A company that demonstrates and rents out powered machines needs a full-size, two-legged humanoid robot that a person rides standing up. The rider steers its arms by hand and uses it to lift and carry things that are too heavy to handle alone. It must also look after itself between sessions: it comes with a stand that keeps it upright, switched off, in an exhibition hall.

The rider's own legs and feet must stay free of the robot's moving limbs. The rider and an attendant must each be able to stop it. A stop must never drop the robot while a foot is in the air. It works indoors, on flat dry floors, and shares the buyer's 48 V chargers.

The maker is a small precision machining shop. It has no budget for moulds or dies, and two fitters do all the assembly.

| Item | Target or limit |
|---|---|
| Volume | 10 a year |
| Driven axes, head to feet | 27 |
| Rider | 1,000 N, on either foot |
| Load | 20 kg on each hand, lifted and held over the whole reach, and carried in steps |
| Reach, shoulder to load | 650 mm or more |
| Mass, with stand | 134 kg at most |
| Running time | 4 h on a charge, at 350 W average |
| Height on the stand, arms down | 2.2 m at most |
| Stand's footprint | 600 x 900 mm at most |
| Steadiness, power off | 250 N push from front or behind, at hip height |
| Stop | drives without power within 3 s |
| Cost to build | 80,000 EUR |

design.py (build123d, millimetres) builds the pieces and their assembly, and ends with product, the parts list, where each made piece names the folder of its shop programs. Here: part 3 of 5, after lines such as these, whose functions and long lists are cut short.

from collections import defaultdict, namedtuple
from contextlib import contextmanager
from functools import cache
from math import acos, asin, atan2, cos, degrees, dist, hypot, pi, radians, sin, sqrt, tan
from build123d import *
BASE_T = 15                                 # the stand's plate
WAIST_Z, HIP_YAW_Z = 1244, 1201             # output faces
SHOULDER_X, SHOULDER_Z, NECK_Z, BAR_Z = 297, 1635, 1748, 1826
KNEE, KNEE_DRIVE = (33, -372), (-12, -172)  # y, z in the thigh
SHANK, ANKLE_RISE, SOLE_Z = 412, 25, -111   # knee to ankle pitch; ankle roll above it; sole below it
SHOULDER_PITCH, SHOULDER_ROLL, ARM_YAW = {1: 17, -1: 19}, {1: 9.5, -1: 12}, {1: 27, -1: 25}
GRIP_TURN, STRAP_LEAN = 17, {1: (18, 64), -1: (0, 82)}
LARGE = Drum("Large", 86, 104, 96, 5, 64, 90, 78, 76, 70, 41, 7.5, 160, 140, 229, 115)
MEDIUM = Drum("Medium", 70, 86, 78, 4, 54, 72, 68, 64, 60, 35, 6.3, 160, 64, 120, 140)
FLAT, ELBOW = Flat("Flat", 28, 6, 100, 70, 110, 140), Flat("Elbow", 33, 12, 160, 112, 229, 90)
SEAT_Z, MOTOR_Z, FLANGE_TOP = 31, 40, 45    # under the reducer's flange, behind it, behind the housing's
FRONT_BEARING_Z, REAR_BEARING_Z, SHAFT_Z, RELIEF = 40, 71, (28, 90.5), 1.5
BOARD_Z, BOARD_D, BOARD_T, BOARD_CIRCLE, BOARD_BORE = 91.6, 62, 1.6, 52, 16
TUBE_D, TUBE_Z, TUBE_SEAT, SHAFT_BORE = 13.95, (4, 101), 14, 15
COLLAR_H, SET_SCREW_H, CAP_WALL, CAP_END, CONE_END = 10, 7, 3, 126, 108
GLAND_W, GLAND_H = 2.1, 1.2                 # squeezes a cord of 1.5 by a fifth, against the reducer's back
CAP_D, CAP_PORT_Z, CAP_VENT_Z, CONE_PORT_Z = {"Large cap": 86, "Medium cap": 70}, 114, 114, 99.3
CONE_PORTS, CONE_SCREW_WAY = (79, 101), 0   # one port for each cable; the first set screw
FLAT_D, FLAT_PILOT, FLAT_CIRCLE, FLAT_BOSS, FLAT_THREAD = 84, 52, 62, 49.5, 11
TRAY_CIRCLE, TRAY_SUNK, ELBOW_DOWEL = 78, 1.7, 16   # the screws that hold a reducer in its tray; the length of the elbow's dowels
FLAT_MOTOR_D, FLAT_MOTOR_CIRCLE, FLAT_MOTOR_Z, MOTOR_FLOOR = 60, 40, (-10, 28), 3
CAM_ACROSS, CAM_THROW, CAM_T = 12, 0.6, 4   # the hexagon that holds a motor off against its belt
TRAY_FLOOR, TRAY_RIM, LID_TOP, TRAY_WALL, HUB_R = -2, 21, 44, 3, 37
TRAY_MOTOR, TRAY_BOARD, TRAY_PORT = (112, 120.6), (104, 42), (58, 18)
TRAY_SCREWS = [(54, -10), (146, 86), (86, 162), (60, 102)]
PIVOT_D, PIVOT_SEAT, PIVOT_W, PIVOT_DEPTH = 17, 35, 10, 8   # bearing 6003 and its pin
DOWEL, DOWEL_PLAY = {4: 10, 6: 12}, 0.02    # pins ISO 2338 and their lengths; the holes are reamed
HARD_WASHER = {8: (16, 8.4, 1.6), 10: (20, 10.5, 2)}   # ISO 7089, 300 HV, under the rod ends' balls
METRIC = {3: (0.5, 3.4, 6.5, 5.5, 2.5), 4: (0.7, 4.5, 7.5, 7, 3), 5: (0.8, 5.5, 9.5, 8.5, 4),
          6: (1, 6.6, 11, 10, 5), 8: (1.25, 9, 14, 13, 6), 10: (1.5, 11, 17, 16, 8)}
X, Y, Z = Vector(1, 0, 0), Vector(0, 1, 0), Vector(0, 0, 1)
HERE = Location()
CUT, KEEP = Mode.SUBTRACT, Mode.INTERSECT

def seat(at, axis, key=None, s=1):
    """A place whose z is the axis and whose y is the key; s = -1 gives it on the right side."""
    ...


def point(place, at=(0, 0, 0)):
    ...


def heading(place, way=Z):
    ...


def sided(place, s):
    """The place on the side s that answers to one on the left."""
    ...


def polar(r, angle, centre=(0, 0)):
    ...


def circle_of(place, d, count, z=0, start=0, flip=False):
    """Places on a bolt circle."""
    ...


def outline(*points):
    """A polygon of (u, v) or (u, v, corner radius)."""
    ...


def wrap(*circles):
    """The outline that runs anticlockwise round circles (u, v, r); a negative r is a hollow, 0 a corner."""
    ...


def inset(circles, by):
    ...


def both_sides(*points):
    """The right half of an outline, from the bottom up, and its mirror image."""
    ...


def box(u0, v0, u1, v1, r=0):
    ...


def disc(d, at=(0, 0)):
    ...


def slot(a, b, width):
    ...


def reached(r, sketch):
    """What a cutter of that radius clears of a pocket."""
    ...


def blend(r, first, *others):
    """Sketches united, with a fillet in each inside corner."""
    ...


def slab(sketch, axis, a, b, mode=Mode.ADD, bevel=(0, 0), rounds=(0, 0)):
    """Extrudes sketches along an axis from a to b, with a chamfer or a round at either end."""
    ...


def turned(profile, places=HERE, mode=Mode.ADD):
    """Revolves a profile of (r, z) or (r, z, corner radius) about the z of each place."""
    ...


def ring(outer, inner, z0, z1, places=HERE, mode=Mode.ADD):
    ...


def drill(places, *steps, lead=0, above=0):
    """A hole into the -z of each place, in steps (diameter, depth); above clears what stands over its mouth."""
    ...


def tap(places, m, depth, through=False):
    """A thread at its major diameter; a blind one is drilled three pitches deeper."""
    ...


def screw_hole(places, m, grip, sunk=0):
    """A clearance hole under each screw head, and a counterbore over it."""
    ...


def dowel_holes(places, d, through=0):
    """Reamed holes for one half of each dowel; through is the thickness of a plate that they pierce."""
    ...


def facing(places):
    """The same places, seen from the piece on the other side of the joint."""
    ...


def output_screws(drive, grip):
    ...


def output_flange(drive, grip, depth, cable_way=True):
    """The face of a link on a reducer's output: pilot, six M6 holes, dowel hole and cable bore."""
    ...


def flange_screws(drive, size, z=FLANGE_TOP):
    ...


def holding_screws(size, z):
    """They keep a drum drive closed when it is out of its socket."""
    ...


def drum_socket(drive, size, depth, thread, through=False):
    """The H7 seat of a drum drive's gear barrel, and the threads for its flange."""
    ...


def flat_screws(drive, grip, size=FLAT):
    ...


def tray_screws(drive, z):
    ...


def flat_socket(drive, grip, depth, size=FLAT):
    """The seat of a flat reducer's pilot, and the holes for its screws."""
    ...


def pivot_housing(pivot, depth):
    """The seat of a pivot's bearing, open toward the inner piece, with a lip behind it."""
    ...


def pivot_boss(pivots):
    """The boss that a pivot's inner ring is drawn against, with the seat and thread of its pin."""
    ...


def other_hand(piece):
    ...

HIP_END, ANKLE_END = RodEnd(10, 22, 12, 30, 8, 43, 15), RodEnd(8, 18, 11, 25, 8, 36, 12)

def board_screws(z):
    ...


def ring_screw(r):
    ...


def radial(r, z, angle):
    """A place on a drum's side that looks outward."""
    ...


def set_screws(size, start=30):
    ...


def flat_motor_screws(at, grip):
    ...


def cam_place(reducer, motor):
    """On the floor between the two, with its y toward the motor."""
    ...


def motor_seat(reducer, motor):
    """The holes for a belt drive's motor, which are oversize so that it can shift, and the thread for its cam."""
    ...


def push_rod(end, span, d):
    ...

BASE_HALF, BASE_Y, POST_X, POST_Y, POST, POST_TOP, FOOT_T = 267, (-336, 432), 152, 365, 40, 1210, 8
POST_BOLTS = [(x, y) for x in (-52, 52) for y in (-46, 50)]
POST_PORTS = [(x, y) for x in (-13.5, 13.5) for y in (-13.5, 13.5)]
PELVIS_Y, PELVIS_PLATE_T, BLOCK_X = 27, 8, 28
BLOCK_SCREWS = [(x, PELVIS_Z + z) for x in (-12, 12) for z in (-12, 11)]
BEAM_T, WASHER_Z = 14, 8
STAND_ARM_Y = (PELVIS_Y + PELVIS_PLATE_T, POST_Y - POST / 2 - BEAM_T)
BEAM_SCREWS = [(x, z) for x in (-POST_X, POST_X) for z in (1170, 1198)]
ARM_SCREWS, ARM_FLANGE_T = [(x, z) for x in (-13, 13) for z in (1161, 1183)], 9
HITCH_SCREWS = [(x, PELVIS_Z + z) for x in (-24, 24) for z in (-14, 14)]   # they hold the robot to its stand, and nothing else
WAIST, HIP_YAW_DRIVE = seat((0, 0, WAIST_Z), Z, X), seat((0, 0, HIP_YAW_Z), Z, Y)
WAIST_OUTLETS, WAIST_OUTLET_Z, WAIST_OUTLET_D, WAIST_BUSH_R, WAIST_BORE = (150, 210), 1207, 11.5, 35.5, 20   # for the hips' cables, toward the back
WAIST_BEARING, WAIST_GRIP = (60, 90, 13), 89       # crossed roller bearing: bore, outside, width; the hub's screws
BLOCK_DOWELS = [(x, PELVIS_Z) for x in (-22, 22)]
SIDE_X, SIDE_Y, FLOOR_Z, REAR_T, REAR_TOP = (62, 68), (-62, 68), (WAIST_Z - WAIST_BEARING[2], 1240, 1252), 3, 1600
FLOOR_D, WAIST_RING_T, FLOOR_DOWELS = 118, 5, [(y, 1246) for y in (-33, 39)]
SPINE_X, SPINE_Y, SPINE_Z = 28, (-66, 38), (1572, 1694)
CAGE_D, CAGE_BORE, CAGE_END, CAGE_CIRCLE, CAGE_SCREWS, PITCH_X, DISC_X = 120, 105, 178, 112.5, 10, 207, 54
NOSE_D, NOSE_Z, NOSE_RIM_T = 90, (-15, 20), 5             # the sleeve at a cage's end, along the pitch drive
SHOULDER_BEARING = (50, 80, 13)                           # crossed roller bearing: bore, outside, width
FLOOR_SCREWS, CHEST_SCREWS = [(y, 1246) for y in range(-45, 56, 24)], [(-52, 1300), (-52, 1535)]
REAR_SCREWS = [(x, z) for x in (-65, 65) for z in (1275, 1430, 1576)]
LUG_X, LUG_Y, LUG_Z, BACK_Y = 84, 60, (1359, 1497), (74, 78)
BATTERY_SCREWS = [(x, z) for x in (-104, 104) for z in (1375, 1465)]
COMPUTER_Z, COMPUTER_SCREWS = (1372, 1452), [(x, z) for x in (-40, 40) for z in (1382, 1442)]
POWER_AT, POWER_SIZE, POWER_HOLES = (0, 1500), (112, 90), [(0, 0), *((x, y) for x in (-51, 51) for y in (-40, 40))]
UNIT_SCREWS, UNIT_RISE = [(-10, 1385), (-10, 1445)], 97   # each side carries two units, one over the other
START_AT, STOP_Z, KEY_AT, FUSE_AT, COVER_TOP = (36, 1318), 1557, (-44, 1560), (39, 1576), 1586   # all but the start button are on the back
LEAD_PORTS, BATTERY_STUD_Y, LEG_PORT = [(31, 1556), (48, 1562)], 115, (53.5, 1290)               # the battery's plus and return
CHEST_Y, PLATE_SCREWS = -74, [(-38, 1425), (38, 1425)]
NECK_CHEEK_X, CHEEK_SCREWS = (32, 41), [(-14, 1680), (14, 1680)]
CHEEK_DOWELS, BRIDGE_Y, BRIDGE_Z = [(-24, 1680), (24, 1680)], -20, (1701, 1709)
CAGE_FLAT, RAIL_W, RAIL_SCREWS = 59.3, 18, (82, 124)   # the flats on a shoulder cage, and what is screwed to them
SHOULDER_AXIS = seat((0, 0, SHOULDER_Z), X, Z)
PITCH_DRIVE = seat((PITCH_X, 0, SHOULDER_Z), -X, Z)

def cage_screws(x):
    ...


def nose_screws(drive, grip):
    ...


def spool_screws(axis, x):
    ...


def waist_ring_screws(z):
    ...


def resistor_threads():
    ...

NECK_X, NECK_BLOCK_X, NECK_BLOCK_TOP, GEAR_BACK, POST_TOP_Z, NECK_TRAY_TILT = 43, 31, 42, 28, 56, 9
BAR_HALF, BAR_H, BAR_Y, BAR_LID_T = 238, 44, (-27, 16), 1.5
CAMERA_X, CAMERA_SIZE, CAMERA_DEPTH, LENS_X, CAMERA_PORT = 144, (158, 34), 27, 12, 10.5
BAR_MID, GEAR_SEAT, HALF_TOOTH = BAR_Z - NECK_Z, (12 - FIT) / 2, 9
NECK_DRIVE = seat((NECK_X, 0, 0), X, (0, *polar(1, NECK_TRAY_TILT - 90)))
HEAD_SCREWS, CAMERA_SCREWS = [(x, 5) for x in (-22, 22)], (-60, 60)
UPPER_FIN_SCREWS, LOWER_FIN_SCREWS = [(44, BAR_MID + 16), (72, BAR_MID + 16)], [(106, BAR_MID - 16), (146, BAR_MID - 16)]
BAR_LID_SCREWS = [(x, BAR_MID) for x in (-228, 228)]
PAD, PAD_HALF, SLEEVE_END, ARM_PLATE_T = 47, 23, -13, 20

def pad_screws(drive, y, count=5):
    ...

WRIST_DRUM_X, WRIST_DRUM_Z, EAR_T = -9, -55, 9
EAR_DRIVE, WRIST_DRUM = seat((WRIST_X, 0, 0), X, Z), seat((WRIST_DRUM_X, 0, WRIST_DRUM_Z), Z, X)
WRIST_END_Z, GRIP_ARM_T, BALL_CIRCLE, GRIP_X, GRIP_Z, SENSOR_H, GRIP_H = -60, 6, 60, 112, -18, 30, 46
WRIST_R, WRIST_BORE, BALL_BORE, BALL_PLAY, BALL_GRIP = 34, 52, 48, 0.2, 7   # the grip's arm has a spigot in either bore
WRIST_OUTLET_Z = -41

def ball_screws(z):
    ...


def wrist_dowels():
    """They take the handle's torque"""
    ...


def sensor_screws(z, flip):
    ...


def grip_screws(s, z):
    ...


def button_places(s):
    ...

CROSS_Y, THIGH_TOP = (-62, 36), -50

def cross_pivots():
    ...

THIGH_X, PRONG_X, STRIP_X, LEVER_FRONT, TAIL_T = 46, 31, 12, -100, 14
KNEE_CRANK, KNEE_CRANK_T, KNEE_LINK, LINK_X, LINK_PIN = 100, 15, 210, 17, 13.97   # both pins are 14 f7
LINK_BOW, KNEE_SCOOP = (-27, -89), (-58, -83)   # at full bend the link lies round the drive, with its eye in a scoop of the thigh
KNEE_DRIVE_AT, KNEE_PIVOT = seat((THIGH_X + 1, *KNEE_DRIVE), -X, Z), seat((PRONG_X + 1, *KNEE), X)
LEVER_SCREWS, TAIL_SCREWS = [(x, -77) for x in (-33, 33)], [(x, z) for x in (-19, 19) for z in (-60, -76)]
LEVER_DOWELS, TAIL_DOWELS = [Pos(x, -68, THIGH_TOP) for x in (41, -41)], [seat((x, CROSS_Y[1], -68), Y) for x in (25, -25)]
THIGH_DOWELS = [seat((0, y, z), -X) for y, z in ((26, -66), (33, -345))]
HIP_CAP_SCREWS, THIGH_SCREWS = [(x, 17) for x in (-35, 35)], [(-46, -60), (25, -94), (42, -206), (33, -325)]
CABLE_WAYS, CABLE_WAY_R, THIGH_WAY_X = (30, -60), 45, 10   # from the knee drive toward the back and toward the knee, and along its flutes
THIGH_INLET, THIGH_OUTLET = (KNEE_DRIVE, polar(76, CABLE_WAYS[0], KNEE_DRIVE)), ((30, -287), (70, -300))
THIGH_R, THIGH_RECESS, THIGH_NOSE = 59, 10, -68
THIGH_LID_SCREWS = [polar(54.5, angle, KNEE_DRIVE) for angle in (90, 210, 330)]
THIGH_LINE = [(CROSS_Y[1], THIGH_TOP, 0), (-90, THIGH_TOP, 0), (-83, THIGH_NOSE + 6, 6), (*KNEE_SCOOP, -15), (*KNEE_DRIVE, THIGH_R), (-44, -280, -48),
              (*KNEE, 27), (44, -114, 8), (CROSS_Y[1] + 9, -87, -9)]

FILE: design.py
def make_hip_tail():
    """The back of the roll fork."""
    y = CROSS_Y[1]
    with BuildPart() as p:
        slab(wrap((0, 0, 30), (-24, -79, 6), (24, -79, 6)), "Y", y, y + TAIL_T)
        slab(disc(58), "Y", y + TAIL_T, y + 42, bevel=(0, 2))
        pivot_housing(cross_pivots()[1], TAIL_T)
        drill(seat((0, y + 42, 0), Y), (46, 42 - TAIL_T))
        drill([seat((0, y, 0), Y) * radial(29, 24, 30 + 60 * k) for k in range(6)], (4.5, 7))
        screw_hole([seat((x, y + TAIL_T, z), Y) for x, z in TAIL_SCREWS], 6, TAIL_T)
        dowel_holes(facing(TAIL_DOWELS), 4)
    return p.part


def thigh_strip(low, top):
    """The band of the thigh's front that the black strip takes."""
    under = wrap((70, THIGH_TOP + 1, 0), (-86.6, THIGH_TOP + 1, 0), *inset(THIGH_LINE[2:7], 3.5), (70, -300, 0))
    return (wrap(*THIGH_LINE) - under) & box(-100, low, KNEE[0] + 30 if low < KNEE[1] else 0, top)


def thigh_half(outer):
    """A hollow half of the thigh on the +x side: the outer one seats the knee drive, the inner one takes the screws' heads."""
    with BuildPart() as p:
        slab(wrap(*THIGH_LINE), "X", 0, THIGH_X)
        slab(outline((PRONG_X, -410), (60, -410), (60, -232), (THIGH_X + 1, -232), (PRONG_X, -270, 12)), "Y", -100, 80, CUT)
        slab(thigh_strip(-420, 0), "X", 0, STRIP_X, CUT)
        slab(outline((-6, -220, 8.5), (11, -262, 8.5), (14, -313, 8.5), (51, -313, 8.5), (48, -218, 8.5)), "X", 0, PRONG_X - 4, CUT)
        slab(box(-35, -110, 14, -56, 8.5), "X", 0, THIGH_X - THIGH_RECESS - 4, CUT)
        slab(reached(8.5, box(-110, -200, 14, THIGH_NOSE) - disc(2 * THIGH_R, KNEE_DRIVE)), "X", THIGH_X - THIGH_RECESS, THIGH_X, CUT)
        slab(slot(*THIGH_OUTLET, 13), "X", 0, 5, CUT)
        drill(seat((0, *KNEE_DRIVE), -X), *([(106, THIGH_X + 1 - SEAT_Z)] if outer else [(106, PRONG_X - 4), (93, THIGH_X)]))
        pivot_boss(KNEE_PIVOT)
        tap(Pos(*LEVER_SCREWS[1], THIGH_TOP), 8, THIGH_TOP - THIGH_NOSE, through=True)
        tap([seat((x, CROSS_Y[1], z), Y) for x, z in TAIL_SCREWS if x > 0], 6, 13)
        dowel_holes([LEVER_DOWELS[0], TAIL_DOWELS[0]], 4)
        dowel_holes(THIGH_DOWELS, 6)
        if outer:
            drum_socket(KNEE_DRIVE_AT, LARGE, SEAT_Z - 1, 13)
            tap([seat((0, y, z), -X) for y, z in THIGH_SCREWS], 6, 12)
        else:
            slab([slot(KNEE_DRIVE, polar(76, way, KNEE_DRIVE), 13) for way in CABLE_WAYS], "X", 0, PRONG_X - 4, CUT)
            slab([slot(KNEE_DRIVE, polar(CABLE_WAY_R - 3, way, KNEE_DRIVE), 13) for way in CABLE_WAYS], "X", 0, THIGH_X, CUT)
            screw_hole([seat((20, y, z), X) for y, z in THIGH_SCREWS], 6, 20, THIGH_X - 20)
            tap([seat((THIGH_X, y, z), X) for y, z in THIGH_LID_SCREWS], 3, 8)
    return p.part


def make_left_outer_thigh():
    return thigh_half(True)


def make_right_outer_thigh():
    return other_hand(thigh_half(True))


def make_left_inner_thigh():
    return other_hand(thigh_half(False))


def make_right_inner_thigh():
    return thigh_half(False)


def make_thigh_strip():
    """Black band over the seam of the thigh's front."""
    with BuildPart() as p:
        slab(thigh_strip(-226, THIGH_TOP - 1), "X", 0.3 - STRIP_X, STRIP_X - 0.3)
        slab([slot((0, z), (0, z - 22), 4) for z in (-104, -133)], "Y", -100, -30, CUT)
    return p.part


def make_thigh_lid():
    """Over the knee drive's board and its plugs; drawn from the thigh's face, about the drive."""
    y, z = KNEE_DRIVE
    with BuildPart() as p:
        slab(disc(2 * THIGH_R - 1), "Z", 0, 3)
        turned([(0, 2), (51.3, 2), (44, 15, 6), (0, 15)])
        turned([(0, 0), (49.5, 0), (42.3, 12.8), (0, 12.8)], mode=CUT)
        screw_hole([Pos(u - y, v - z, 3) for u, v in THIGH_LID_SCREWS], 3, 3)
    return p.part


def make_knee_crank():
    """Drawn in its drive's place."""
    with BuildPart() as p:
        slab(wrap((0, 0, 34), (0, KNEE_CRANK, 15)), "Z", -KNEE_CRANK_T, 0, rounds=(4, 0))
        output_flange(HERE, 6, KNEE_CRANK_T, cable_way=False)   # it closes the drive's tube against dirt
        drill(Pos(0, KNEE_CRANK), (16, 7), (9, KNEE_CRANK_T), lead=0.5)
    return p.part


def make_knee_pin():
    """Drawn along z from the leg's middle plane."""
    face, end = THIGH_X + 1, -LINK_X - 0.3
    with BuildPart() as p:
        turned([(0, end), (6.5, end), (LINK_PIN / 2, end + 0.5), (LINK_PIN / 2, LINK_X + 0.1), (11, LINK_X + 0.1), (11, face), (7.99, face), (7.99, face + 6), (7.5, face + 6.5), (0, face + 6.5)])
        tap(Pos(0, 0, face + 6.5), 8, 18)
        tap(seat((0, 0, end), -Z), 6, 12)
    return p.part


def make_knee_link():
    """Drawn from its upper eye down."""
    y, z = LINK_BOW
    bar = outline((-8, 2), (y - 8, z, 108), (-8, -KNEE_LINK - 2), (8, 2 - KNEE_LINK), (y + 8.4, z, 92), (8, -2))
    with BuildPart() as p:
        slab(blend(12.5, disc(24), bar, disc(24, (0, -KNEE_LINK))), "X", -10, 10)
        slab([disc(24), disc(24, (0, -KNEE_LINK))], "X", -LINK_X, LINK_X)
        drill([seat((LINK_X, 0, z), X) for z in (0, -KNEE_LINK)], (16, 2 * LINK_X), lead=0.5)
    return p.part


def make_link_bush():
    """With the bore that it has once it is pressed in."""
    with BuildPart() as p:
        ring(16.04, 14.02, -LINK_X, LINK_X)
    return p.part


def make_link_dowel():
    """Ground: it runs in the link's lower bush, and slips into the shank's lugs."""
    r, half = LINK_PIN / 2, 28
    with BuildPart() as p:
        turned([(0, -half), (r - 0.5, -half), (r, 0.5 - half), (r, half - 0.5), (r - 0.5, half), (0, half)])
    return p.part


# ---------------------------------------------------------------- shank, drawn about the knee's axis
SHANK_X, SHIN_X, SHIN_Y, SHIN_T, TONGUE_X, ANKLE_DRIVE_X = 48, 24, 35, 12, 12, 41
ANKLE_DRIVE_Z, ANKLE_BELT_SPAN, ANKLE_BOARD, KNEE_LUG = -165, 86.2, (62, -108), (-62, -103)
ANKLE_MOTOR_Z, ROLL_Z = ANKLE_DRIVE_Z + ANKLE_BELT_SPAN, ANKLE_RISE - SHANK
ANKLE_DRIVE, ANKLE_MOTOR = seat((ANKLE_DRIVE_X, 0, ANKLE_DRIVE_Z), -X, Z), seat((ANKLE_DRIVE_X, 0, ANKLE_MOTOR_Z), -X, Z)
ANKLE_BOARD_AT = seat((ANKLE_DRIVE_X - 6, *ANKLE_BOARD), -X, Z)
SHANK_SCREWS, TAB_SCREWS, SHIN_SCREWS = [(-33, -116), (54, -154)], [(-13, -240), (19, -240)], [(x, z) for x in (-15, 15) for z in (-270, -332)]
SHANK_OUTLETS = [((66, -85), (80, -55)), ((70, -130), (90, -160))]   # for the cable, from the knee and to the foot
TAB_END, SHIN_TOP, SHIN_END = -258, -217, -342
SHANK_LINE = [(0, ANKLE_MOTOR_Z, 37), (0, ANKLE_DRIVE_Z, 49), (*ANKLE_BOARD, 38)]
SHANK_DOWEL, SHIN_DOWELS = seat((0, 49.5, -167), -X), [seat((0, SHIN_Y - SHIN_T, z), Y) for z in (-268, -334)]
BELT_WINDOW, STRIP_SCREW_X = (-185, -145), 7.5   # under the strip, to look at both belts
ANKLE_LEVER, ANKLE_ROD_X, ANKLE_X, CHEEK_T = (-79, -11), 31, 42, 12
BALL_BOLT = 8.1                             # close holes for the M8 screws through the rod ends
ANKLE_CRANK, ANKLE_ROD = hypot(*ANKLE_LEVER), SHANK + ANKLE_DRIVE_Z
ROLL_PIVOTS = [seat((0, k * (SHIN_Y - SHIN_T), 0), Y * k) for k in (-1, 1)]


def strip_screws(x, under=0):
    """One on the straight of the case's front, and one on its round."""
    (_, top, small), (_, low, large), _ = SHANK_LINE
    lean = degrees(asin((large - small) / (top - low)))
    return [Pos(0, 0, low) * Rot(turn, 0, 0) * seat((x, under - large, along), -Y) for turn, along in ((-lean, 22), (45, 0))]

def shank_side(tapped):
    """Half of the shank on the +x side: an ear for the knee, a lug for the link, a ribbed case for one ankle drive, and a tab for the shin."""
    case = wrap(*SHANK_LINE)
    room = blend(8.5, wrap((0, ANKLE_MOTOR_Z, 20), (0, ANKLE_DRIVE_Z, 26)), disc(85, (0, ANKLE_DRIVE_Z)), disc(63, (0, ANKLE_MOTOR_Z)), disc(66, ANKLE_BOARD), box(10, -128, 45, -95))
    ribs = [disc(13, polar(54, a, (0, ANKLE_DRIVE_Z))) for a in range(170, 226, 11)] + [disc(13, polar(42, a, (0, ANKLE_MOTOR_Z))) for a in (128, 143)] + [disc(13, (-50.5 + 1.4 * k, -145 + 10 * k)) for k in range(2)]
    posts, well = [ANKLE_BOARD_AT * place for place in board_screws(0)], ANKLE_DRIVE_X - FLAT_MOTOR_Z[0]
    with BuildPart() as p:
        slab(case, "X", 0, SHANK_X)
        slab(blend(8.5, case, wrap((0, 0, 27), (0, ANKLE_MOTOR_Z, 27))), "X", PRONG_X + 1, SHANK_X - 3)
        slab(disc(44), "X", SHANK_X - 3, SHANK_X, bevel=(0, 1))
        slab(blend(8.5, case, slot(KNEE_LUG, (0, -103), 28)), "X", LINK_X + 0.3, PRONG_X + 1)
        slab(blend(8.5, case, box(6 - SHIN_Y, TAB_END, SHIN_Y, ANKLE_DRIVE_Z)), "X", TONGUE_X, SHIN_X)
        slab(wrap((0, ANKLE_MOTOR_Z, 34.5), (0, cam_place(ANKLE_DRIVE, ANKLE_MOTOR).position.Z, 7)), "X", SHANK_X, well + MOTOR_FLOOR, bevel=(0, 1))
        slab(ribs, "X", 0, SHANK_X, CUT)
        slab(box(-60, BELT_WINDOW[0], -20, BELT_WINDOW[1]), "X", 0, 9, CUT)
        slab(shank_strip(-0.3), "X", 0, STRIP_X, CUT)
        slab(room, "X", 0, ANKLE_DRIVE_X - 6, CUT)
        slab(reached(4.3, room - [disc(6.4, (post.position.Y, post.position.Z)) for post in posts]), "X", 0, ANKLE_DRIVE_X - 1, CUT)
        slab([slot(*ends, 10) for ends in SHANK_OUTLETS], "X", 0, 5, CUT)
        tap(posts, 3, SHANK_X - ANKLE_DRIVE_X + 6, through=True)
        flat_socket(ANKLE_DRIVE, 4, SHANK_X - ANKLE_DRIVE_X + 1)
        slab(disc(FLAT_MOTOR_D + 3, (0, ANKLE_MOTOR_Z)), "X", 0, well, CUT)
        motor_seat(ANKLE_DRIVE, ANKLE_MOTOR)
        tap(strip_screws(STRIP_SCREW_X, 3), 3, 6)
        dowel_holes(SHANK_DOWEL, 4)
        pivot_housing(seat((PRONG_X + 1, 0, 0), X), SHANK_X - PRONG_X)
        drill(seat((LINK_X + 0.3, *KNEE_LUG), -X), (14, 11), lead=0.5)
        screw_hole([seat((SHIN_X, y, z), X) for y, z in TAB_SCREWS], 8, SHIN_X - TONGUE_X)
        if tapped:
            tap([seat((0, y, z), -X) for y, z in SHANK_SCREWS], 5, 12)
        else:
            screw_hole([seat((30, y, z), X) for y, z in SHANK_SCREWS], 5, 30, SHANK_X - 30)
    return p.part


def shank_strip(by=0):
    """The band of the case's front that the grey strip takes."""
    return (wrap(*inset(SHANK_LINE, by)) - wrap(*inset(SHANK_LINE, 3))) & box(-60, -225, -12 if by else -22, -20 if by else -56)


def make_left_shank_side():
    return shank_side(True)


def make_right_shank_side():
    return other_hand(shank_side(False))


def make_shank_strip():
    with BuildPart() as p:
        slab(shank_strip(), "X", 0.3 - STRIP_X, STRIP_X - 0.3)
        screw_hole(strip_screws(STRIP_SCREW_X) + strip_screws(-STRIP_SCREW_X), 3, 3)
    return p.part


def make_shin():
    """A channel from the shank's tabs down to the front bearing of the ankle's roll axis."""
    back, pivot = SHIN_Y - SHIN_T, Pos(0, 0, ROLL_Z) * ROLL_PIVOTS[0]
    with BuildPart() as p:
        slab(wrap((0, ROLL_Z, SHIN_X), (SHIN_X - 3, SHIN_TOP - 3, 3), (3 - SHIN_X, SHIN_TOP - 3, 3)), "Y", -SHIN_Y, 6 - SHIN_Y, bevel=(1, 0))
        slab(wrap((0, ROLL_Z, SHIN_X), (SHIN_X, TAB_END - 0.5, 0), (-SHIN_X, TAB_END - 0.5, 0)), "Y", 6 - SHIN_Y, -back)
        slab(box(-SHIN_X, SHIN_END, SHIN_X, TAB_END - 0.5), "Y", -back, back)
        slab(box(-TONGUE_X, TAB_END - 0.5, TONGUE_X, SHIN_TOP - 7), "Y", 6 - SHIN_Y, SHIN_Y - 5)
        slab(disc(44, (0, ROLL_Z)), "Y", -SHIN_Y - 4, -SHIN_Y, bevel=(1, 0))
        slab(box(5 - SHIN_X, -324, SHIN_X - 5, -278, 8.5), "Y", 6 - SHIN_Y, back, CUT)
        drill(pivot * Rot(180, 0, 0), (PIVOT_SEAT, PIVOT_W), (24, SHIN_T + 4), lead=0.5)
        drill(circle_of(pivot, 32, 8, SHIN_T + 4), (4.5, 3))
        drill([seat((TONGUE_X, y, z), X) for y, z in TAB_SCREWS], (9, 2 * TONGUE_X))
        tap([seat((x, back, z), Y) for x, z in SHIN_SCREWS], 6, 14)
        dowel_holes(SHIN_DOWELS, 6)
    return p.part


def make_shin_back():
    with BuildPart() as p:
        slab(wrap((0, ROLL_Z, SHIN_X), (SHIN_X - 3, TAB_END - 4, 3), (3 - SHIN_X, TAB_END - 4, 3)), "Y", SHIN_Y - SHIN_T, SHIN_Y + 1, bevel=(0, 1))
        pivot_housing(Pos(0, 0, ROLL_Z) * ROLL_PIVOTS[1], SHIN_T + 1)
        screw_hole([seat((x, SHIN_Y + 1, z), Y) for x, z in SHIN_SCREWS], 6, SHIN_T + 1)
        dowel_holes(facing(SHIN_DOWELS), 6)
    return p.part


def make_ankle_crank():
    """Drawn in its drive's place."""
    face, stub = ANKLE_DRIVE_X - SHANK_X - 1, ANKLE_DRIVE_X - ANKLE_X - HARD_WASHER[8][2]
    with BuildPart() as p:
        slab(wrap((0, 0, 31), (0, ANKLE_CRANK, 12)), "Z", face - 13, face, rounds=(3, 0))
        ring(FLAT_BOSS, 0, face, 0)
        ring(16, 0, face, stub, Pos(0, ANKLE_CRANK))
        output_flange(HERE, 10, 13 - face)
        drill(seat((0, ANKLE_CRANK, face - 13), -Z), (METRIC[8][2], 3), (BALL_BOLT, 13 - face + stub))
    return p.part


def make_ankle_cross():
    """Drawn about the roll axis."""
    half = SHIN_Y - SHIN_T - 1
    with BuildPart() as p:
        slab(blend(6.5, box(1 - ANKLE_X, -ANKLE_RISE - 14, ANKLE_X - 1, 14 - ANKLE_RISE, 2), slot((0, 0), (0, -ANKLE_RISE + 5), 30)), "Y", -half, half)
        pivot_boss([seat((ANKLE_X, 0, -ANKLE_RISE), X, s=s) for s in (1, -1)])
        ring(22, 0, -1, 0, ROLL_PIVOTS)
        drill(ROLL_PIVOTS, (PIVOT_D, PIVOT_DEPTH + 0.5), (6, half + 1), lead=0.5)
    return p.part


def make_ankle_rod():
    return push_rod(ANKLE_END, ANKLE_ROD, 8.5)


# ---------------------------------------------------------------- foot, drawn about the ankle's pitch axis
SOLE_T, FOOT_Z, FOOT_SENSOR_Y, PEDAL_X, PEDAL_Y, PEDAL_Z = 8, (-103, -89), -219, 60, (-344, -100), (-59, -46)
PAD_Y, PAD_SIZE, STRAP_Z, ANKLE_CAP_R = (-124, -296), (100, 40), -43, 54
FOOT_LINE = [(-42, -335, 10), (44, -335, 10), (62, -312, 10), (62, 175, 10), (44, 198, 10), (-70, 198, 10), (-92, 172, 10), (-92, 25, 10), (-70, -5, 20), (-70, -50, 20), (-88, -85, 10), (-88, -275, 10)]
FOOT_SCREWS, ANKLE_CAP_SCREWS = [(ANKLE_X + CHEEK_T / 2, y) for y in (-62, -8, 46)], [(y, 0) for y in (-32, 32)]
ANKLE_PIVOT, FOOT_DOWELS = seat((ANKLE_X, 0, 0), X), [Pos(ANKLE_X + CHEEK_T / 2, y, FOOT_Z[1]) for y in (-35, 19)]


def foot_sensor_screws(z, flip=False):
    return circle_of(Pos(0, FOOT_SENSOR_Y), 60, 6, z, start=30, flip=flip)


@cache
def make_left_foot():
    low, top = FOOT_Z
    with BuildPart() as p:
        slab(outline(*FOOT_LINE), "Z", low, top, bevel=(0, 3))
        slab([box(-76, 70, 48, 178, 16), box(-34, -90, 34, 58, 12)], "Z", low + 3, top, CUT)
        slab([box(-74, -170, 50, -102, 12), box(-50, -318, 46, -268, 12), box(-78, -258, -48, -180, 12), box(-83, 22, -62, 62, 9)], "Z", low, top - 3, CUT)
        screw_hole([seat((x, y, low + 7), -Z, s=s) for x, y in FOOT_SCREWS for s in (1, -1)], 6, top - low - 7, 7)
        screw_hole(foot_sensor_screws(low + 6, True), 5, top - low - 6, 6)
        dowel_holes([sided(place, s) for place in FOOT_DOWELS for s in (1, -1)], 6)
    return p.part


def make_right_foot():
    return other_hand(make_left_foot())


def make_sole():
    """Turned over, it serves the other foot."""
    with BuildPart() as p:
        slab(outline(*FOOT_LINE), "Z", 0, SOLE_T)
    return p.part


@cache
def make_left_foot_cheek():
    a, b, low = ANKLE_X, ANKLE_X + CHEEK_T, FOOT_Z[1]
    with BuildPart() as p:
        slab(wrap((0, 0, 44), (-58, 16, -12), (*ANKLE_LEVER, 12), (-74, low, 0), (58, low, 0)), "X", a, b)
        slab(outline((-62, low + 22, 6.5), (30, low + 22, 6.5), (26, -46, 6.5), (-64, -40, 6.5)), "X", a, b, CUT)
        pivot_housing(ANKLE_PIVOT, CHEEK_T)
        drill(seat((a, *ANKLE_LEVER), -X), (16.5, HARD_WASHER[8][2]), (BALL_BOLT, CHEEK_T))
        dowel_holes(facing(FOOT_DOWELS), 6)
        tap([seat((b, y, z), X) for y, z in ANKLE_CAP_SCREWS], 4, CHEEK_T, through=True)
        tap([seat((x, y, low), -Z) for x, y in FOOT_SCREWS], 6, 15)
    return p.part


def make_right_foot_cheek():
    return other_hand(make_left_foot_cheek())


def make_ankle_cap():
    """Drawn from the cheek's face."""
    r, tubes = ANKLE_CAP_R, [Pos(*at) for at in ANKLE_CAP_SCREWS]
    with BuildPart() as p:
        turned([(r - 2.4, 0), (r, 0), (r, 20, 12), (r - 17, 45, 6), (0, 45), (0, 42.6), (r - 18.3, 42.6, 4), (r - 2.4, 19.3, 10)])
        ring(11, 0, 0, 43, tubes)
        slab([box(k * 36, -4, k * (r + 1), 34) for k in (1, -1)], "Z", 0, 5, CUT)
        screw_hole([place * Pos(0, 0, 5) for place in tubes], 4, 5, 41)
    return p.part


def foot_sensor_threads():
    return foot_sensor_screws(FOOT_Z[1], True) + foot_sensor_screws(PEDAL_Z[0])


def make_foot_sensor():
    with BuildPart() as p:
        ring(84, 20, FOOT_Z[1], PEDAL_Z[0], Pos(0, FOOT_SENSOR_Y))
        drill(foot_sensor_threads(), (5, 11))
    return p.part


def make_pedal():
    """The rider stands on it."""
    (front, back), (low, top), (w, d) = PEDAL_Y, PEDAL_Z, PAD_SIZE
    with BuildPart() as p:
        slab(outline(*both_sides((PEDAL_X - 18, front, 6), (PEDAL_X, front + 20, 6), (PEDAL_X, back, 3))), "Z", low, top)
        slab([box(s * (w / 2 + 2), y - d / 2, s * PEDAL_X, y + d / 2) for y in PAD_Y for s in (1, -1)], "Z", top, top + 9)
        slab([box(-w / 2 - 0.2, y - d / 2 - 0.2, w / 2 + 0.2, y + d / 2 + 0.2, 4.2) for y in PAD_Y], "Z", top - 2, top, CUT)
        slab([disc(106, (0, FOOT_SENSOR_Y)) - disc(92, (0, FOOT_SENSOR_Y)), disc(40, (0, FOOT_SENSOR_Y))], "Z", top - 2, top, CUT)
        slab([box(-50, -330, 50, -268, 10), box(-50, -168, 50, -110, 10)], "Z", low, low + 7, CUT)
        screw_hole(foot_sensor_screws(low + 7), 5, 7, top - low - 7)
        tap([seat((PEDAL_X, y, STRAP_Z), X, s=s) for y in PAD_Y for s in (1, -1)], 5, PEDAL_X - w / 2 - 2, through=True)
    return p.part


def make_tread():
    with BuildPart() as p:
        slab(box(-PAD_SIZE[0] / 2, -PAD_SIZE[1] / 2, PAD_SIZE[0] / 2, PAD_SIZE[1] / 2, 4), "Z", 0, 4)
    return p.part


def make_strap():
    """Ratchet strap with its pad and buckle, drawn upright about its two screws."""
    arch = lambda w: outline(*both_sides((PEDAL_X + w, -30), (PEDAL_X + w, 78 + 0.4 * w, 70 + w), (0, 146 + 1.5 * w, 34 + w)))
    with BuildPart() as p:
        slab(arch(9), "Y", -24, 24)
        slab(box(-24, 52, 24, 160, 18), "X", -80, 80, KEEP)
        slab(arch(3) & box(-80, -10, 80, 90), "Y", -10, 10)
        slab(box(PEDAL_X + 2, 34, PEDAL_X + 20, 76, 5), "Y", -14, 14, bevel=(2, 2))
        slab(slot((PEDAL_X + 14, 72), (PEDAL_X + 4, 128), 3), "Y", -9, 9)   # the ladder's tail
        ring(7, 0, -3, 1.5, [seat((PEDAL_X + 11, 14 * k, z), Y * k) for z in (44, 64) for k in (1, -1)] + [seat((-PEDAL_X - 9, 0, 66), -X)])   # rivets
        slab(arch(0), "Y", -30, 30, CUT)
        drill(seat((80, 0, 0), X), (5.5, 160))
    return p.part


# ---------------------------------------------------------------- putting it together
PLACES, BODIES, FRAME = defaultdict(list), defaultdict(list, pelvis=[]), {"pelvis": HERE}   # the stand is bolted to the pelvis, and is one body with it
JOINS, JOINTS, LOOPS, COUPLES, DRIVES, TOOLS, CABLES, STEPS = [], [], [], [], [], [], [], [[]]
DRUMS, BELTS, BOARDS, SIDE = {}, {}, {}, {1: "left", -1: "right"}


def listed(vector):
    return [round(v, 5) for v in vector]


def copy_of(piece, place, body):
    PLACES[piece].append(place)
    BODIES[body].append(f"{piece}-{len(PLACES[piece])}")
    return BODIES[body][-1]


def step(names, way, travel=60, **more):
    STEPS[-1].append({"put": names, **({"from": listed(way), "travel": travel} if STEPS[-1] and not more else more)})


def fit(piece, place, body, way=Z, travel=60):
    """Puts a copy in its place; way is where it comes from, in the piece's own axes."""
    name = copy_of(piece, place, body)
    step([name], heading(place, way), travel)
    return name


def fit_all(piece, places, body, way=Z, travel=60):
    names = [copy_of(piece, place, body) for place in places]
    step(names, heading(places[0], way), travel)
    return names


def fit_unit(parts, way, travel=60):
    """The parts (piece, place, body) of one bought unit go in together."""
    names = [copy_of(*part) for part in parts]
    step(names, way, travel)
    return names


def screw(size, places, body, frame=HERE):
    """Cap screws are class 12.9 and button heads 10.9; all but the tapping screws go in with medium threadlocker."""
    length = float(size.rpartition("x")[2])
    return fit_all(size, [frame * place for place in places], body, travel=length + 4)


@contextmanager
def aside(name, way, travel=60, then=None):
    """What is put inside this block is built first as a group; then is a further move on its way out."""
    STEPS.append([])
    yield
    steps = STEPS.pop()
    STEPS[-1].append({"group": name, "steps": steps})
    if len(STEPS[-1]) == 1:
        STEPS[-1].append({"put": ["@" + name]})
    else:
        step(["@" + name], way, travel, **({"path": [listed(way * travel), listed(then)]} if then else {}))


def arms_out(*sides):
    return {f"{SIDE[s]} shoulder roll": 35 for s in sides}


def foot_lifted(s):
    return {f"{SIDE[s]} hip pitch": 8, f"{SIDE[s]} knee": 50}


def hinge(name, on, moves, place, way=Z, span=None, pose=0, **more):
    """span is the axis's whole range, and pose where it stands in it."""
    JOINTS.append({"name": name, "type": "hinge", "on": on, "moves": moves, "at": listed(place.position), "axis": listed(heading(place, way)),
                   **({"range": [round(end - pose, 1) for end in span]} if span else {}), **more})


def bearing(kind, place, inner, outer, way=Z, travel=30):
    return fit_unit([(f"Bearing {kind} inner", place, inner), (f"Bearing {kind} outer", place, outer)], heading(place, way), travel)


def pivot_bearing(pivot, housing, inner, outer):
    JOINS.append([bearing(6003, pivot, inner, outer, -Z, 14)[1], housing, "glue"])


def pivot_pin(pivot, body):
    fit("Pivot pin", pivot, body, travel=60)
    screw("Screw M6x25", [Pos(0, 0, 6)], body, pivot)


def drive(joint, motor, rated, peak, speed, partner=None):
    DRIVES.append({"joint": joint, "by": motor, "rated": rated, "peak": peak, "speed": speed, "brake": True, **({"with": partner} if partner else {})})


def bush(place, wall, body, kind="Cable bush"):
    JOINS.append([fit(kind, place, body, travel=20), wall, "glue"])


def slot_grommet(kind, frame, x, ends, share, wall, body):
    """In a cable's slot, at that share of its length."""
    a, b = (Vector(x, *end) for end in ends)
    bush(frame * seat(a + (b - a) * share, b - a, X), wall, body, kind)


def shear_sleeves(places, piece, body):
    JOINS.extend([sleeve, piece, "press"] for sleeve in fit_all("Shear sleeve", places, body, travel=10))


def dowels(d, places, piece, body, frame=HERE, travel=12):
    """Set in a piece with retaining compound, half in and half out."""
    pins = fit_all(f"Dowel {d}", [frame * place * Pos(0, 0, -DOWEL[d] / 2) for place in places], body, travel=travel)
    JOINS.extend([pin, piece, "glue"] for pin in pins)


def panel_switch(piece, place, wall):
    fit(piece, place, "torso")
    fit("Stop button nut", place * Pos(0, 0, REAR_T - wall), "torso", -Z, 30)


def cap_on(cap, size, place, body):
    name = fit(cap, place, body)
    if cap in CAP_D:
        bush(place * radial(CAP_D[cap] / 2, CAP_PORT_Z, 90), name, body, "Wide cable bush")
    elif cap == "Hip cone":
        for angle in CONE_PORTS:
            bush(place * radial(39, CONE_PORT_Z, angle), name, body)
    else:
        fit("Cap grommet", place * Pos(0, 0, CAP_END), body, travel=10)
    for at in set_screws(size, CONE_SCREW_WAY) if cap == "Hip cone" else set_screws(size):
        screw("Set screw M3x4", [at], body, place)


def drum_drive(joint, size, case, out, parent, child, cap=None, port=0):
    """Builds a drum drive aside and bolts it into its socket; case and out are the places of its fixed and its turning half."""
    rotor, kind, down = f"{joint} rotor", size.name, heading(case, -Z)
    with aside(f"{joint} drive", heading(case), 140):
        housing = fit(f"{kind} motor housing", case, parent)
        stator = fit(f"{kind} stator", case, parent, -Z)
        with aside(f"{joint} shaft", down, 70):
            shaft = fit("Rotor shaft", case, rotor)
            magnets = fit(f"{kind} rotor", case, rotor, -Z)
            front = bearing(6804, case * Pos(0, 0, FRONT_BEARING_Z), rotor, parent, -Z)   # 2RS
        rear = bearing(6804, case * Pos(0, 0, REAR_BEARING_Z), rotor, parent)
        step([copy_of("Retaining ring", case, rotor)], -down, in_place="wound")
        fit("Wave washer", case, parent, -Z, 20)   # preloads both bearings
        fit(f"{kind} bearing shield", case, parent, -Z, 30)
        fit(f"{kind} O-ring", case * Pos(0, 0, MOTOR_Z + GLAND_H / 2), parent, -Z, 20)
        wave = fit(f"{kind} wave generator", case, rotor, -Z, 20)
        seal = fit("Shaft seal", case, rotor, -Z, 10)
        _, output = fit_unit([(f"{kind} reducer case", case, parent), (f"{kind} reducer output", out, child)], down, 30)
        screw("Screw M3x12", holding_screws(size, FLANGE_TOP), parent, case)
        tube = fit("Cable tube", out, child, travel=100)
        brake = "Brake" if size is LARGE else "Medium brake"
        brake_body, _ = fit_unit([(brake, case, parent), (f"{brake} disc", case, rotor)], -down, 30)
        motor_ring = fit("Motor encoder ring", case, rotor, travel=20)
        JOINS.append([fit("Heat pad", case, parent, travel=20), brake_body, "glue"])
        guide = [fit("Driver board", case * Pos(0, 0, BOARD_Z), parent, travel=20), fit("Tube bush", case, parent, travel=20), "glue"]
        screw("Screw M3x20", board_screws(BOARD_Z + BOARD_T), parent, case)
        fit("Output encoder ring", case, child, travel=20)
        screw("Set screw M3x4", [ring_screw(TUBE_D / 2 + 4)], child, case)
        if cap:
            cap_on(cap, size, case * Rot(0, 0, port), parent)
    screw(f"Screw M{size.screw}x25", flange_screws(case, size), parent)
    JOINS.extend([[stator, housing, "glue"], [magnets, shaft, "glue"], [front[0], shaft, "press"], [rear[0], shaft, "press"],
                  [wave, shaft, "glue"], [tube, output, "glue"], [motor_ring, shaft, "glue"], [seal, wave, "press"], guide])
    hinge(rotor, parent, rotor, case)
    DRUMS[joint], BOARDS[joint] = (parent, child, case, case * Rot(0, 0, port)), (parent, case * Pos(0, 0, BOARD_Z + BOARD_T))
    COUPLES.append({"follows": rotor, "drive": joint, "ratio": -size.ratio, "between": [wave, output], "unit": True})
    return [stator, magnets]


def belt_drive(joint, size, case, out, motor_at, board_at, belt, parent, child):
    """Flat reducer, motor, belt and board."""
    rotor, wheel, up, deck = f"{joint} rotor", f"{joint} input", heading(case), case * Pos(0, 0, size.top - FLAT.top)
    _, output, wave = fit_unit([(f"{size.name} reducer case", case, parent), (f"{size.name} reducer output", out, child), (f"{size.name} wave generator", case, wheel)], up)
    motor = fit_unit([("Flat motor", motor_at, parent), ("Flat rotor", motor_at, rotor)], up)
    fit("Belt cam", cam_place(deck, motor_at), parent)
    screw("Button screw M4x10", [Pos(0, 0, CAM_T)], parent, cam_place(deck, motor_at))
    screw("Button screw M4x8", flat_motor_screws(motor_at, MOTOR_FLOOR), parent)
    pulley, pinion = fit("Pulley", deck, wheel, travel=20), fit("Motor pulley", motor_at, rotor, travel=20)
    band = copy_of(belt, Plane(deck.position, x_dir=motor_at.position - deck.position, z_dir=up).location, parent)
    step([band], up, in_place="wound")   # slipped over both pulleys, then tensioned by the cam
    fit("Driver board", board_at, parent)
    screw("Button screw M3x8", board_screws(BOARD_T), parent, board_at)
    JOINS.extend([[pulley, wave, "glue"], [pinion, motor[1], "glue"]])
    BELTS[joint], BOARDS[joint] = (parent, deck, motor_at), (parent, board_at * Pos(0, 0, BOARD_T))
    hinge(wheel, parent, wheel, case)
    hinge(rotor, parent, rotor, motor_at)
    COUPLES.append({"follows": wheel, "drive": joint, "ratio": -size.ratio, "between": [wave, output], "unit": True})
    COUPLES.append({"follows": rotor, "drive": wheel, "between": [pinion, pulley], "belt": band})
    return motor


def teardrop(joint, case, out, hand, parent, child, size=FLAT):
    """A belt drive in its tray and lid."""
    deck = case * Pos(0, 0, size.top - FLAT.top)
    on = lambda at, z=0: deck * Pos(hand * at[0], at[1], z)
    with aside(f"{joint} drive", heading(case), 30):
        fit(f"{SIDE[hand].title()} {'elbow' if size is ELBOW else 'drive'} tray", deck, parent)
        fit("Wide grommet", on(TRAY_PORT, 1), parent, travel=10)
        motor = belt_drive(joint, size, case, out, on(TRAY_MOTOR), on(TRAY_BOARD, 6) * Rot(0, 0, 180), "Long belt", parent, child)
        screw("Button screw M3x6", tray_screws(case, TRAY_FLOOR + TRAY_SUNK), parent)
        fit(f"{SIDE[hand].title()} drive lid", deck, parent)
        screw("Tapping screw 2.9x9.5", facing([on(at, TRAY_FLOOR) for at in TRAY_SCREWS]), parent)
    return motor


def crank_way(frame, axis_at, crank, target, rod):
    """Which way a crank about the frame's x points, for a rod of that length to reach target; the crank is in front."""
    x, y, z = point(frame.inverse(), target) - Vector(axis_at)
    span, flat = hypot(y, z), sqrt(rod ** 2 - x ** 2)
    return Vector(0, *polar(1, degrees(atan2(z, y) - acos((crank ** 2 + span ** 2 - flat ** 2) / (2 * crank * span)))))


def push_rod_between(name, kind, end, top, bottom, crank, link, way):
    """A rod with its two ends and jam nuts; top and bottom are the places of the balls."""
    up = (top.position - bottom.position).normalized()
    across = heading(top) - up * heading(top).dot(up)
    eyes = [Plane(ball.position, x_dir=across, z_dir=up * k).location for ball, k in ((top, 1), (bottom, -1))]
    with aside(name, way, 40):
        fit(f"{kind} rod", Plane((top.position + bottom.position) / 2, x_dir=across, z_dir=up).location, name)
        for eye, ball, body in zip(eyes, (top, bottom), (crank, link)):
            fit(f"Thin nut M{end.m}", eye * Pos(0, 0, -end.length - end.m / 2), name, travel=30)
            fit_unit([(f"{kind} rod eye", eye, name), (f"{kind} rod ball", ball, body)], heading(eye), 25)
    JOINTS.append({"name": name, "type": "ball", "on": crank, "moves": name, "at": listed(top.position), "axis": listed(up)})
    LOOPS.append({"between": [name, link], "type": "ball", "at": listed(bottom.position), "axis": listed(heading(bottom))})


def build_stand():
    fit("Stand plate", HERE, "pelvis")
    for s in (1, -1):
        at = Pos(s * POST_X, POST_Y, BASE_T)
        with aside(f"{SIDE[s]} post", Z, 30):
            fit("Post foot", at, "pelvis")
            fit("Stand post", at * Pos(0, 0, FOOT_T), "pelvis")
            screw("Screw M5x16", [seat((x, y, 5), -Z) for x, y in POST_PORTS], "pelvis", at)
        bolts = [at * seat((x, y, WASHER_Z - BASE_T), -Z) for x, y in POST_BOLTS]
        fit_all("Wide washer", bolts, "pelvis", travel=12)
        screw("Screw M6x25", [bolt * Pos(0, 0, 1.6) for bolt in bolts], "pelvis")
        fit_all("Nut M6", [at * Pos(x, y, FOOT_T) for x, y in POST_BOLTS], "pelvis", travel=12)
    fit("Stand beam", Pos(0, STAND_ARM_Y[1]), "pelvis", -Y)
    screw("Screw M6x25", [seat((x, STAND_ARM_Y[1], z), -Y) for x, z in BEAM_SCREWS], "pelvis")


def build_head(neck):
    back = BAR_Y[1] + BAR_LID_T
    with aside("sensor bar", Z, 20):
        bar = fit("Sensor bar", neck, "head")
        floor = BAR_Y[0] + CAMERA_DEPTH - 3
        for s in (1, -1):
            at = neck * Pos(s * CAMERA_X, floor, BAR_MID)
            fit_unit([(piece, at, "head") for piece in ("Depth camera", "Camera glass", "Camera lens")], -Y, 40)
            screw("Button screw M3x8", [seat((x, 4, 0), Y) for x in CAMERA_SCREWS], "head", at)
        at = neck * seat((0, floor, BAR_MID), -Y)
        JOINS.append([fit_unit([("Wide camera", at, "head"), ("Wide lens", at, "head")], -Y, 40)[0], bar, "glue"])
        fit("Bar lid", neck, "head", Y)
        screw("Button screw M3x8", [seat((x, back, z), Y) for x, z in BAR_LID_SCREWS], "head", neck)
        for s in (1, -1):
            at = neck * Pos(0, back + 4) * Rot(0, 0, 90 - 90 * s)
            for kind, screws in (("Upper", UPPER_FIN_SCREWS), ("Lower", LOWER_FIN_SCREWS)):
                JOINS.append([fit(f"{kind} fin", at, "head", Y * s, 20), fit(f"{kind} light guide", at, "head", Y * s, 20), "glue"])
                screw("Screw M3x16", [seat((s * x, back + 8, z), Y) for x, z in screws], "head", neck)
    screw("Screw M4x45", [Pos(x, y, POST_TOP_Z + 39) for x, y in HEAD_SCREWS], "head", neck)


def build_neck():
    neck = FRAME["neck"] = FRAME["head"] = Pos(0, 0, NECK_Z)
    hinge("neck pitch", "torso", "neck", neck, X, (-30, 30))
    hinge("head yaw", "neck", "head", neck, Z, (-30, 30))
    hinge("neck shaft", "neck", "neck shaft", neck, X)
    for s, joint, child in ((-1, "neck pitch", "neck"), (1, "neck shaft", "neck shaft")):
        case, out = neck * sided(NECK_DRIVE, s), neck * seat((NECK_X, 0, 0), X, Z, s)
        with aside(f"{SIDE[s]} of the neck", X * s, 70):
            fit(f"{SIDE[s].title()} neck cheek", neck, "torso")
            motor = teardrop(joint, case, out, -s, "torso", child)
            screw("Screw M4x16", flat_screws(case, 8), "torso")
            if s < 0:
                block = fit("Neck block", neck, "neck", X, 30)
                screw("Screw M6x25", output_screws(out, 14), "neck")
                races = [bearing(6804, neck * Pos(0, 0, GEAR_BACK + 7 * k), "head", "neck") for k in (0, 1)]
                post = fit("Head post", neck, "head")
                crown = fit("Mitre gear", neck, "head", -Z, 70)
                JOINS.extend([[crown, post, "glue"], *([inner, post, "press"] for inner, _ in races), *([outer, block, "glue"] for _, outer in races)])
                drive("neck pitch", motor, 10, 20, 90)
            else:
                shaft = fit("Neck shaft", out, child, -Z, 30)
                screw("Button screw M6x25", output_screws(out, NECK_X - GEAR_BACK), child)
                gear = fit("Mitre gear", neck * seat((0, 0, 0), X) * Rot(0, 0, HALF_TOOTH), child, -Z, 30)
                JOINS.append([gear, shaft, "glue"])
                COUPLES.append({"follows": "neck shaft", "drive": "head yaw", "ratio": -1, "between": [gear, crown]})
                drive("head yaw", motor, 10, 20, 90, "neck pitch")
        screw("Screw M5x20", [seat((NECK_CHEEK_X[1] - 5, y, z), X, s=s) for y, z in CHEEK_SCREWS], "torso")
    build_head(neck)


def shoulder_frame(s):
    return Pos(s * SHOULDER_X, 0, SHOULDER_Z) * Rot(-SHOULDER_PITCH[s], 0, 0)


def pitch_output(s):
    return shoulder_frame(s) * seat((PITCH_X - SHOULDER_X, 0, 0), -X, Z * s, s)


def build_torso_side(s):
    side, case, x = SIDE[s], sided(PITCH_DRIVE, s), min(s * v for v in SIDE_X)
    FRAME[f"{side} shoulder"] = shoulder_frame(s)
    hinge(f"{side} shoulder pitch", "torso", f"{side} shoulder", shoulder_frame(s), -X, (-45, 140), SHOULDER_PITCH[s], after=arms_out(s))
    with aside(f"{side} side", X * s, 60):
        fit("Shoulder cage", case, "torso")
        for piece, up in (("Upper rail", 1), ("Lower rail", -1)):
            flat = Plane((0, 0, SHOULDER_Z + up * CAGE_FLAT), x_dir=X * s, z_dir=Z * up).location
            fit(piece, flat, "torso", travel=10)
            screw("Button screw M4x8", [Pos(x, 0, 3) for x in RAIL_SCREWS], "torso", flat)
        plate = fit("Torso side", Pos(x, 0, 0), "torso", -X * s)
        fit("Shoulder spool", sided(SHOULDER_AXIS, s), "torso", -Z)
        screw("Screw M4x25", [sided(place, s) for place in cage_screws(DISC_X)], "torso")
        fit_all("Plate lug", [Pos(s * SIDE_X[1], LUG_Y, z) * Rot(0, 90 - 90 * s, 0) for z in LUG_Z], "torso", X)
        screw("Screw M5x12", [seat((SIDE_X[0], LUG_Y, z), -X, s=s) for z in LUG_Z], "torso")
        for unit, rise in zip(("Contactor", "Contactor") if s > 0 else ("Converter", "Safety relay"), (0, UNIT_RISE)):
            fit(unit, Pos(0, 0, rise), "torso", -X * s)
            screw("Button screw M4x12", [seat((SIDE_X[1], y, z + rise), X, s=s) for y, z in UNIT_SCREWS], "torso")
        panel_switch("Blanking plug" if s > 0 else "Start button", seat((SIDE_X[1], *START_AT), X, s=s), SIDE_X[1] - SIDE_X[0])
    fit_all("Screw M6x45", spool_screws(sided(SHOULDER_AXIS, s), SIDE_X[0]), "torso", travel=170)   # through the open cage
    with aside(f"{side} nose", X * s, 110):
        nose = fit("Shoulder nose", case, "torso")
        inner, outer = bearing("RB5013", case * Pos(0, 0, -SHOULDER_BEARING[2]), f"{side} shoulder", "torso", travel=50)
        motor = drum_drive(f"{side} shoulder pitch", LARGE, case, pitch_output(s), "torso", f"{side} shoulder", "Large open cap")
        drive(f"{side} shoulder pitch", motor, LARGE.rated, LARGE.peak, LARGE.speed)
        JOINS.extend([[outer, nose, "glue"], [inner, fit("Shoulder hub", pitch_output(s), f"{side} shoulder", -Z), "press"]])
    screw("Screw M4x12", nose_screws(case, NOSE_RIM_T), "torso")
    return plate

def build_torso():
    FRAME["torso"] = HERE
    hinge("waist", "pelvis", "torso", WAIST, Z, (-30, 30), after=arms_out(1, -1))
    rear, board = SIDE_Y[1] + REAR_T, seat((POWER_AT[0], SIDE_Y[1] - 12, POWER_AT[1]), -Y)
    with aside("trunk", -Y, 40):
        fit("Torso floor", HERE, "torso")
        race = bearing("RB6013", Pos(0, 0, FLOOR_Z[0]), "pelvis", "torso", -Z)[0]   # takes the upper body's weight and tilt off the reducer
        fit("Waist ring", HERE, "torso", -Z)
        screw("Button screw M4x12", waist_ring_screws(FLOOR_Z[0] - WAIST_RING_T), "torso")
        drive("waist", drum_drive("waist", LARGE, WAIST, WAIST, "torso", "pelvis", "Large open cap"), LARGE.rated, LARGE.peak, LARGE.speed)
        hub = fit("Waist hub", WAIST, "pelvis", -Z)
        JOINS.append([race, hub, "press"])
        for angle in WAIST_OUTLETS:
            bush(WAIST * radial(WAIST_BUSH_R, WAIST_OUTLET_Z - WAIST_Z, angle), hub, "pelvis", "Wide cable bush")
        block = fit("Pelvis block", HERE, "pelvis", -Z)
        screw("Screw M6x100", output_screws(WAIST, WAIST_GRIP), "pelvis")
        for k in (1, -1):
            dowels(6, [seat((x, k * PELVIS_Y, z), Y * k) for x, z in BLOCK_DOWELS], block, "pelvis")
        fit("Rear pelvis plate", Rot(0, 0, 180), "pelvis", -Y)
        screw("Screw M5x16", [seat((x, STAND_ARM_Y[0], z), Y) for x, z in BLOCK_SCREWS], "pelvis")
        fit("Stand arm", HERE, "pelvis", Y)
        screw("Screw M6x16", [seat((x, STAND_ARM_Y[0] + ARM_FLANGE_T, z), Y) for x, z in HITCH_SCREWS], "pelvis")
        with aside("shoulders", Z, 150):
            spine = fit("Spine", HERE, "torso")
            fit("Neck bridge", HERE, "torso")
            screw("Screw M4x16", [Pos(0, BRIDGE_Y, BRIDGE_Z[1] - 5)], "torso")
            for s in (1, -1):
                dowels(4, [seat((SPINE_X, y, z), X, s=s) for y, z in CHEEK_DOWELS], spine, "torso")
            build_neck()
            plates = {s: build_torso_side(s) for s in (1, -1)}
        for s in (1, -1):
            dowels(6, [seat((SIDE_X[0], y, z), X, s=s) for y, z in FLOOR_DOWELS], plates[s], "torso", travel=16)
            screw("Button screw M5x16", [seat((SIDE_X[1], y, z), X, s=s) for y, z in FLOOR_SCREWS], "torso")
        with aside("electronics", Y, 60):
            fit("Rear cover", HERE, "torso")
            fit_all("Grommet", [seat((x, rear, z), Y, s=s) for (x, z), s in (*((port, 1) for port in LEAD_PORTS), (LEG_PORT, 1), (LEG_PORT, -1))], "torso", travel=10)
            for piece, (x, z) in (("Stop button", (0, STOP_Z)), ("Key switch", KEY_AT)):
                panel_switch(piece, seat((x, rear, z), Y), REAR_T)
            for piece, way in (("Fuse holder", Z), ("Fuse holder nut", -Z)):
                fit(piece, seat((FUSE_AT[0], rear, FUSE_AT[1]), Y), "torso", way, 45)
            fit("Braking resistor", HERE, "torso", -Y)
            screw("Button screw M4x10", [place * Pos(0, 0, REAR_T) for place in resistor_threads()], "torso")
            fit("Computer", HERE, "torso", -Y)
            screw("Button screw M4x10", [seat((x, rear, z), Y) for x, z in COMPUTER_SCREWS], "torso")
            fit_all("Spacer", [board * Pos(*at, -12) for at in POWER_HOLES], "torso")
            screw("Button screw M3x8", [board * seat((*at, -12 - REAR_T), -Z) for at in POWER_HOLES], "torso")
            fit("Power board", board, "torso")
            screw("Button screw M3x6", [Pos(*at, BOARD_T) for at in POWER_HOLES], "torso", board)
        screw("Button screw M3x10", [seat((x, rear, z), Y) for x, z in REAR_SCREWS], "torso")
        fit("Back plate", HERE, "torso", Y)
        screw("Button screw M5x12", [seat((s * LUG_X, BACK_Y[1], z), Y) for s in (1, -1) for z in LUG_Z], "torso")
        fit("Battery", HERE, "torso", Y)
        screw("Button screw M5x12", [seat((x, BACK_Y[0], z), -Y) for x, z in BATTERY_SCREWS], "torso")
        fit("Chest cover", HERE, "torso", -Y)
        for s in (1, -1):
            screw("Tapping screw 2.9x13", [seat((SIDE_X[1], y, z), X, s=s) for y, z in CHEST_SCREWS], "torso")
        fit("Chest plate", HERE, "torso", -Y)
        screw("Tapping screw 2.9x9.5", [seat((x, CHEST_Y - 1.5, z), -Y) for x, z in PLATE_SCREWS], "torso")
    screw("Screw M6x25", [seat((x, STAND_ARM_Y[1] + BEAM_T, z), Y) for x, z in ARM_SCREWS], "pelvis")


def build_wrist(s, wrist):
    side = SIDE[s]
    body, hand, case = f"{side} wrist", f"{side} hand", wrist * sided(WRIST_DRUM, s)
    out = FRAME[hand] = wrist * Pos(s * WRIST_DRUM_X, 0, WRIST_DRUM_Z) * Rot(0, 0, 90 + s * (90 + GRIP_TURN))
    hinge(f"{side} wrist roll", body, hand, case, Z * s, (-90, 90), after=arms_out(s))
    with aside(f"{side} wrist drum", heading(wrist, -X * s), 60):
        shear_sleeves(pad_screws(case, PAD, 2), fit("Drum sleeve", case, body), body)
        drive(f"{side} wrist roll", drum_drive(f"{side} wrist roll", MEDIUM, case, out, body, hand, "Medium cap", 90 * s), MEDIUM.rated, MEDIUM.peak, MEDIUM.speed)
        end = fit("Wrist end", out, hand, -Z)
        screw("Screw M6x40", output_screws(out, 30), hand)
        bush(out * radial(WRIST_R, WRIST_OUTLET_Z, 60 * s), end, hand)
        dowels(4, wrist_dowels(), end, hand, out)
        with aside(f"{side} grip", heading(out, -Z), 20):
            bush(out * seat((GRIP_X, 0, GRIP_Z - GRIP_ARM_T + 0.5), -Z), fit("Grip arm", out, hand), hand)
            fit("Grip sensor", out, hand)
            screw("Screw M4x12", sensor_screws(GRIP_Z - GRIP_ARM_T, True), hand, out)
            can = FRAME[f"{side} grip"] = out * Pos(GRIP_X, 0, GRIP_Z) * Rot(0, 0, -45 * s)
            handle = fit(f"{side.title()} grip", can, hand)
            screw("Screw M4x16", grip_screws(s, 10), hand, can)
            for piece, place in zip(("Yellow button", "Red button"), button_places(s)):
                JOINS.append([fit(piece, can * place, hand, travel=25), handle, "glue"])
        rim = out * Pos(0, 0, WRIST_END_Z - GRIP_ARM_T)
        ball = fit("Wrist ball", rim, hand, -Z)
        fit_all("Screw M4x25", [rim * place for place in ball_screws(-BALL_GRIP)], hand, travel=60)
    screw("Button screw M6x22", pad_screws(case, PAD + EAR_T, 2), body)
    screw("Button screw M6x20", pad_screws(case, PAD + EAR_T, 3)[2:], body)
    TOOLS.append({"on": ball, "at": listed(point(rim, (0, 0, -20))), "payload_kg": 20})
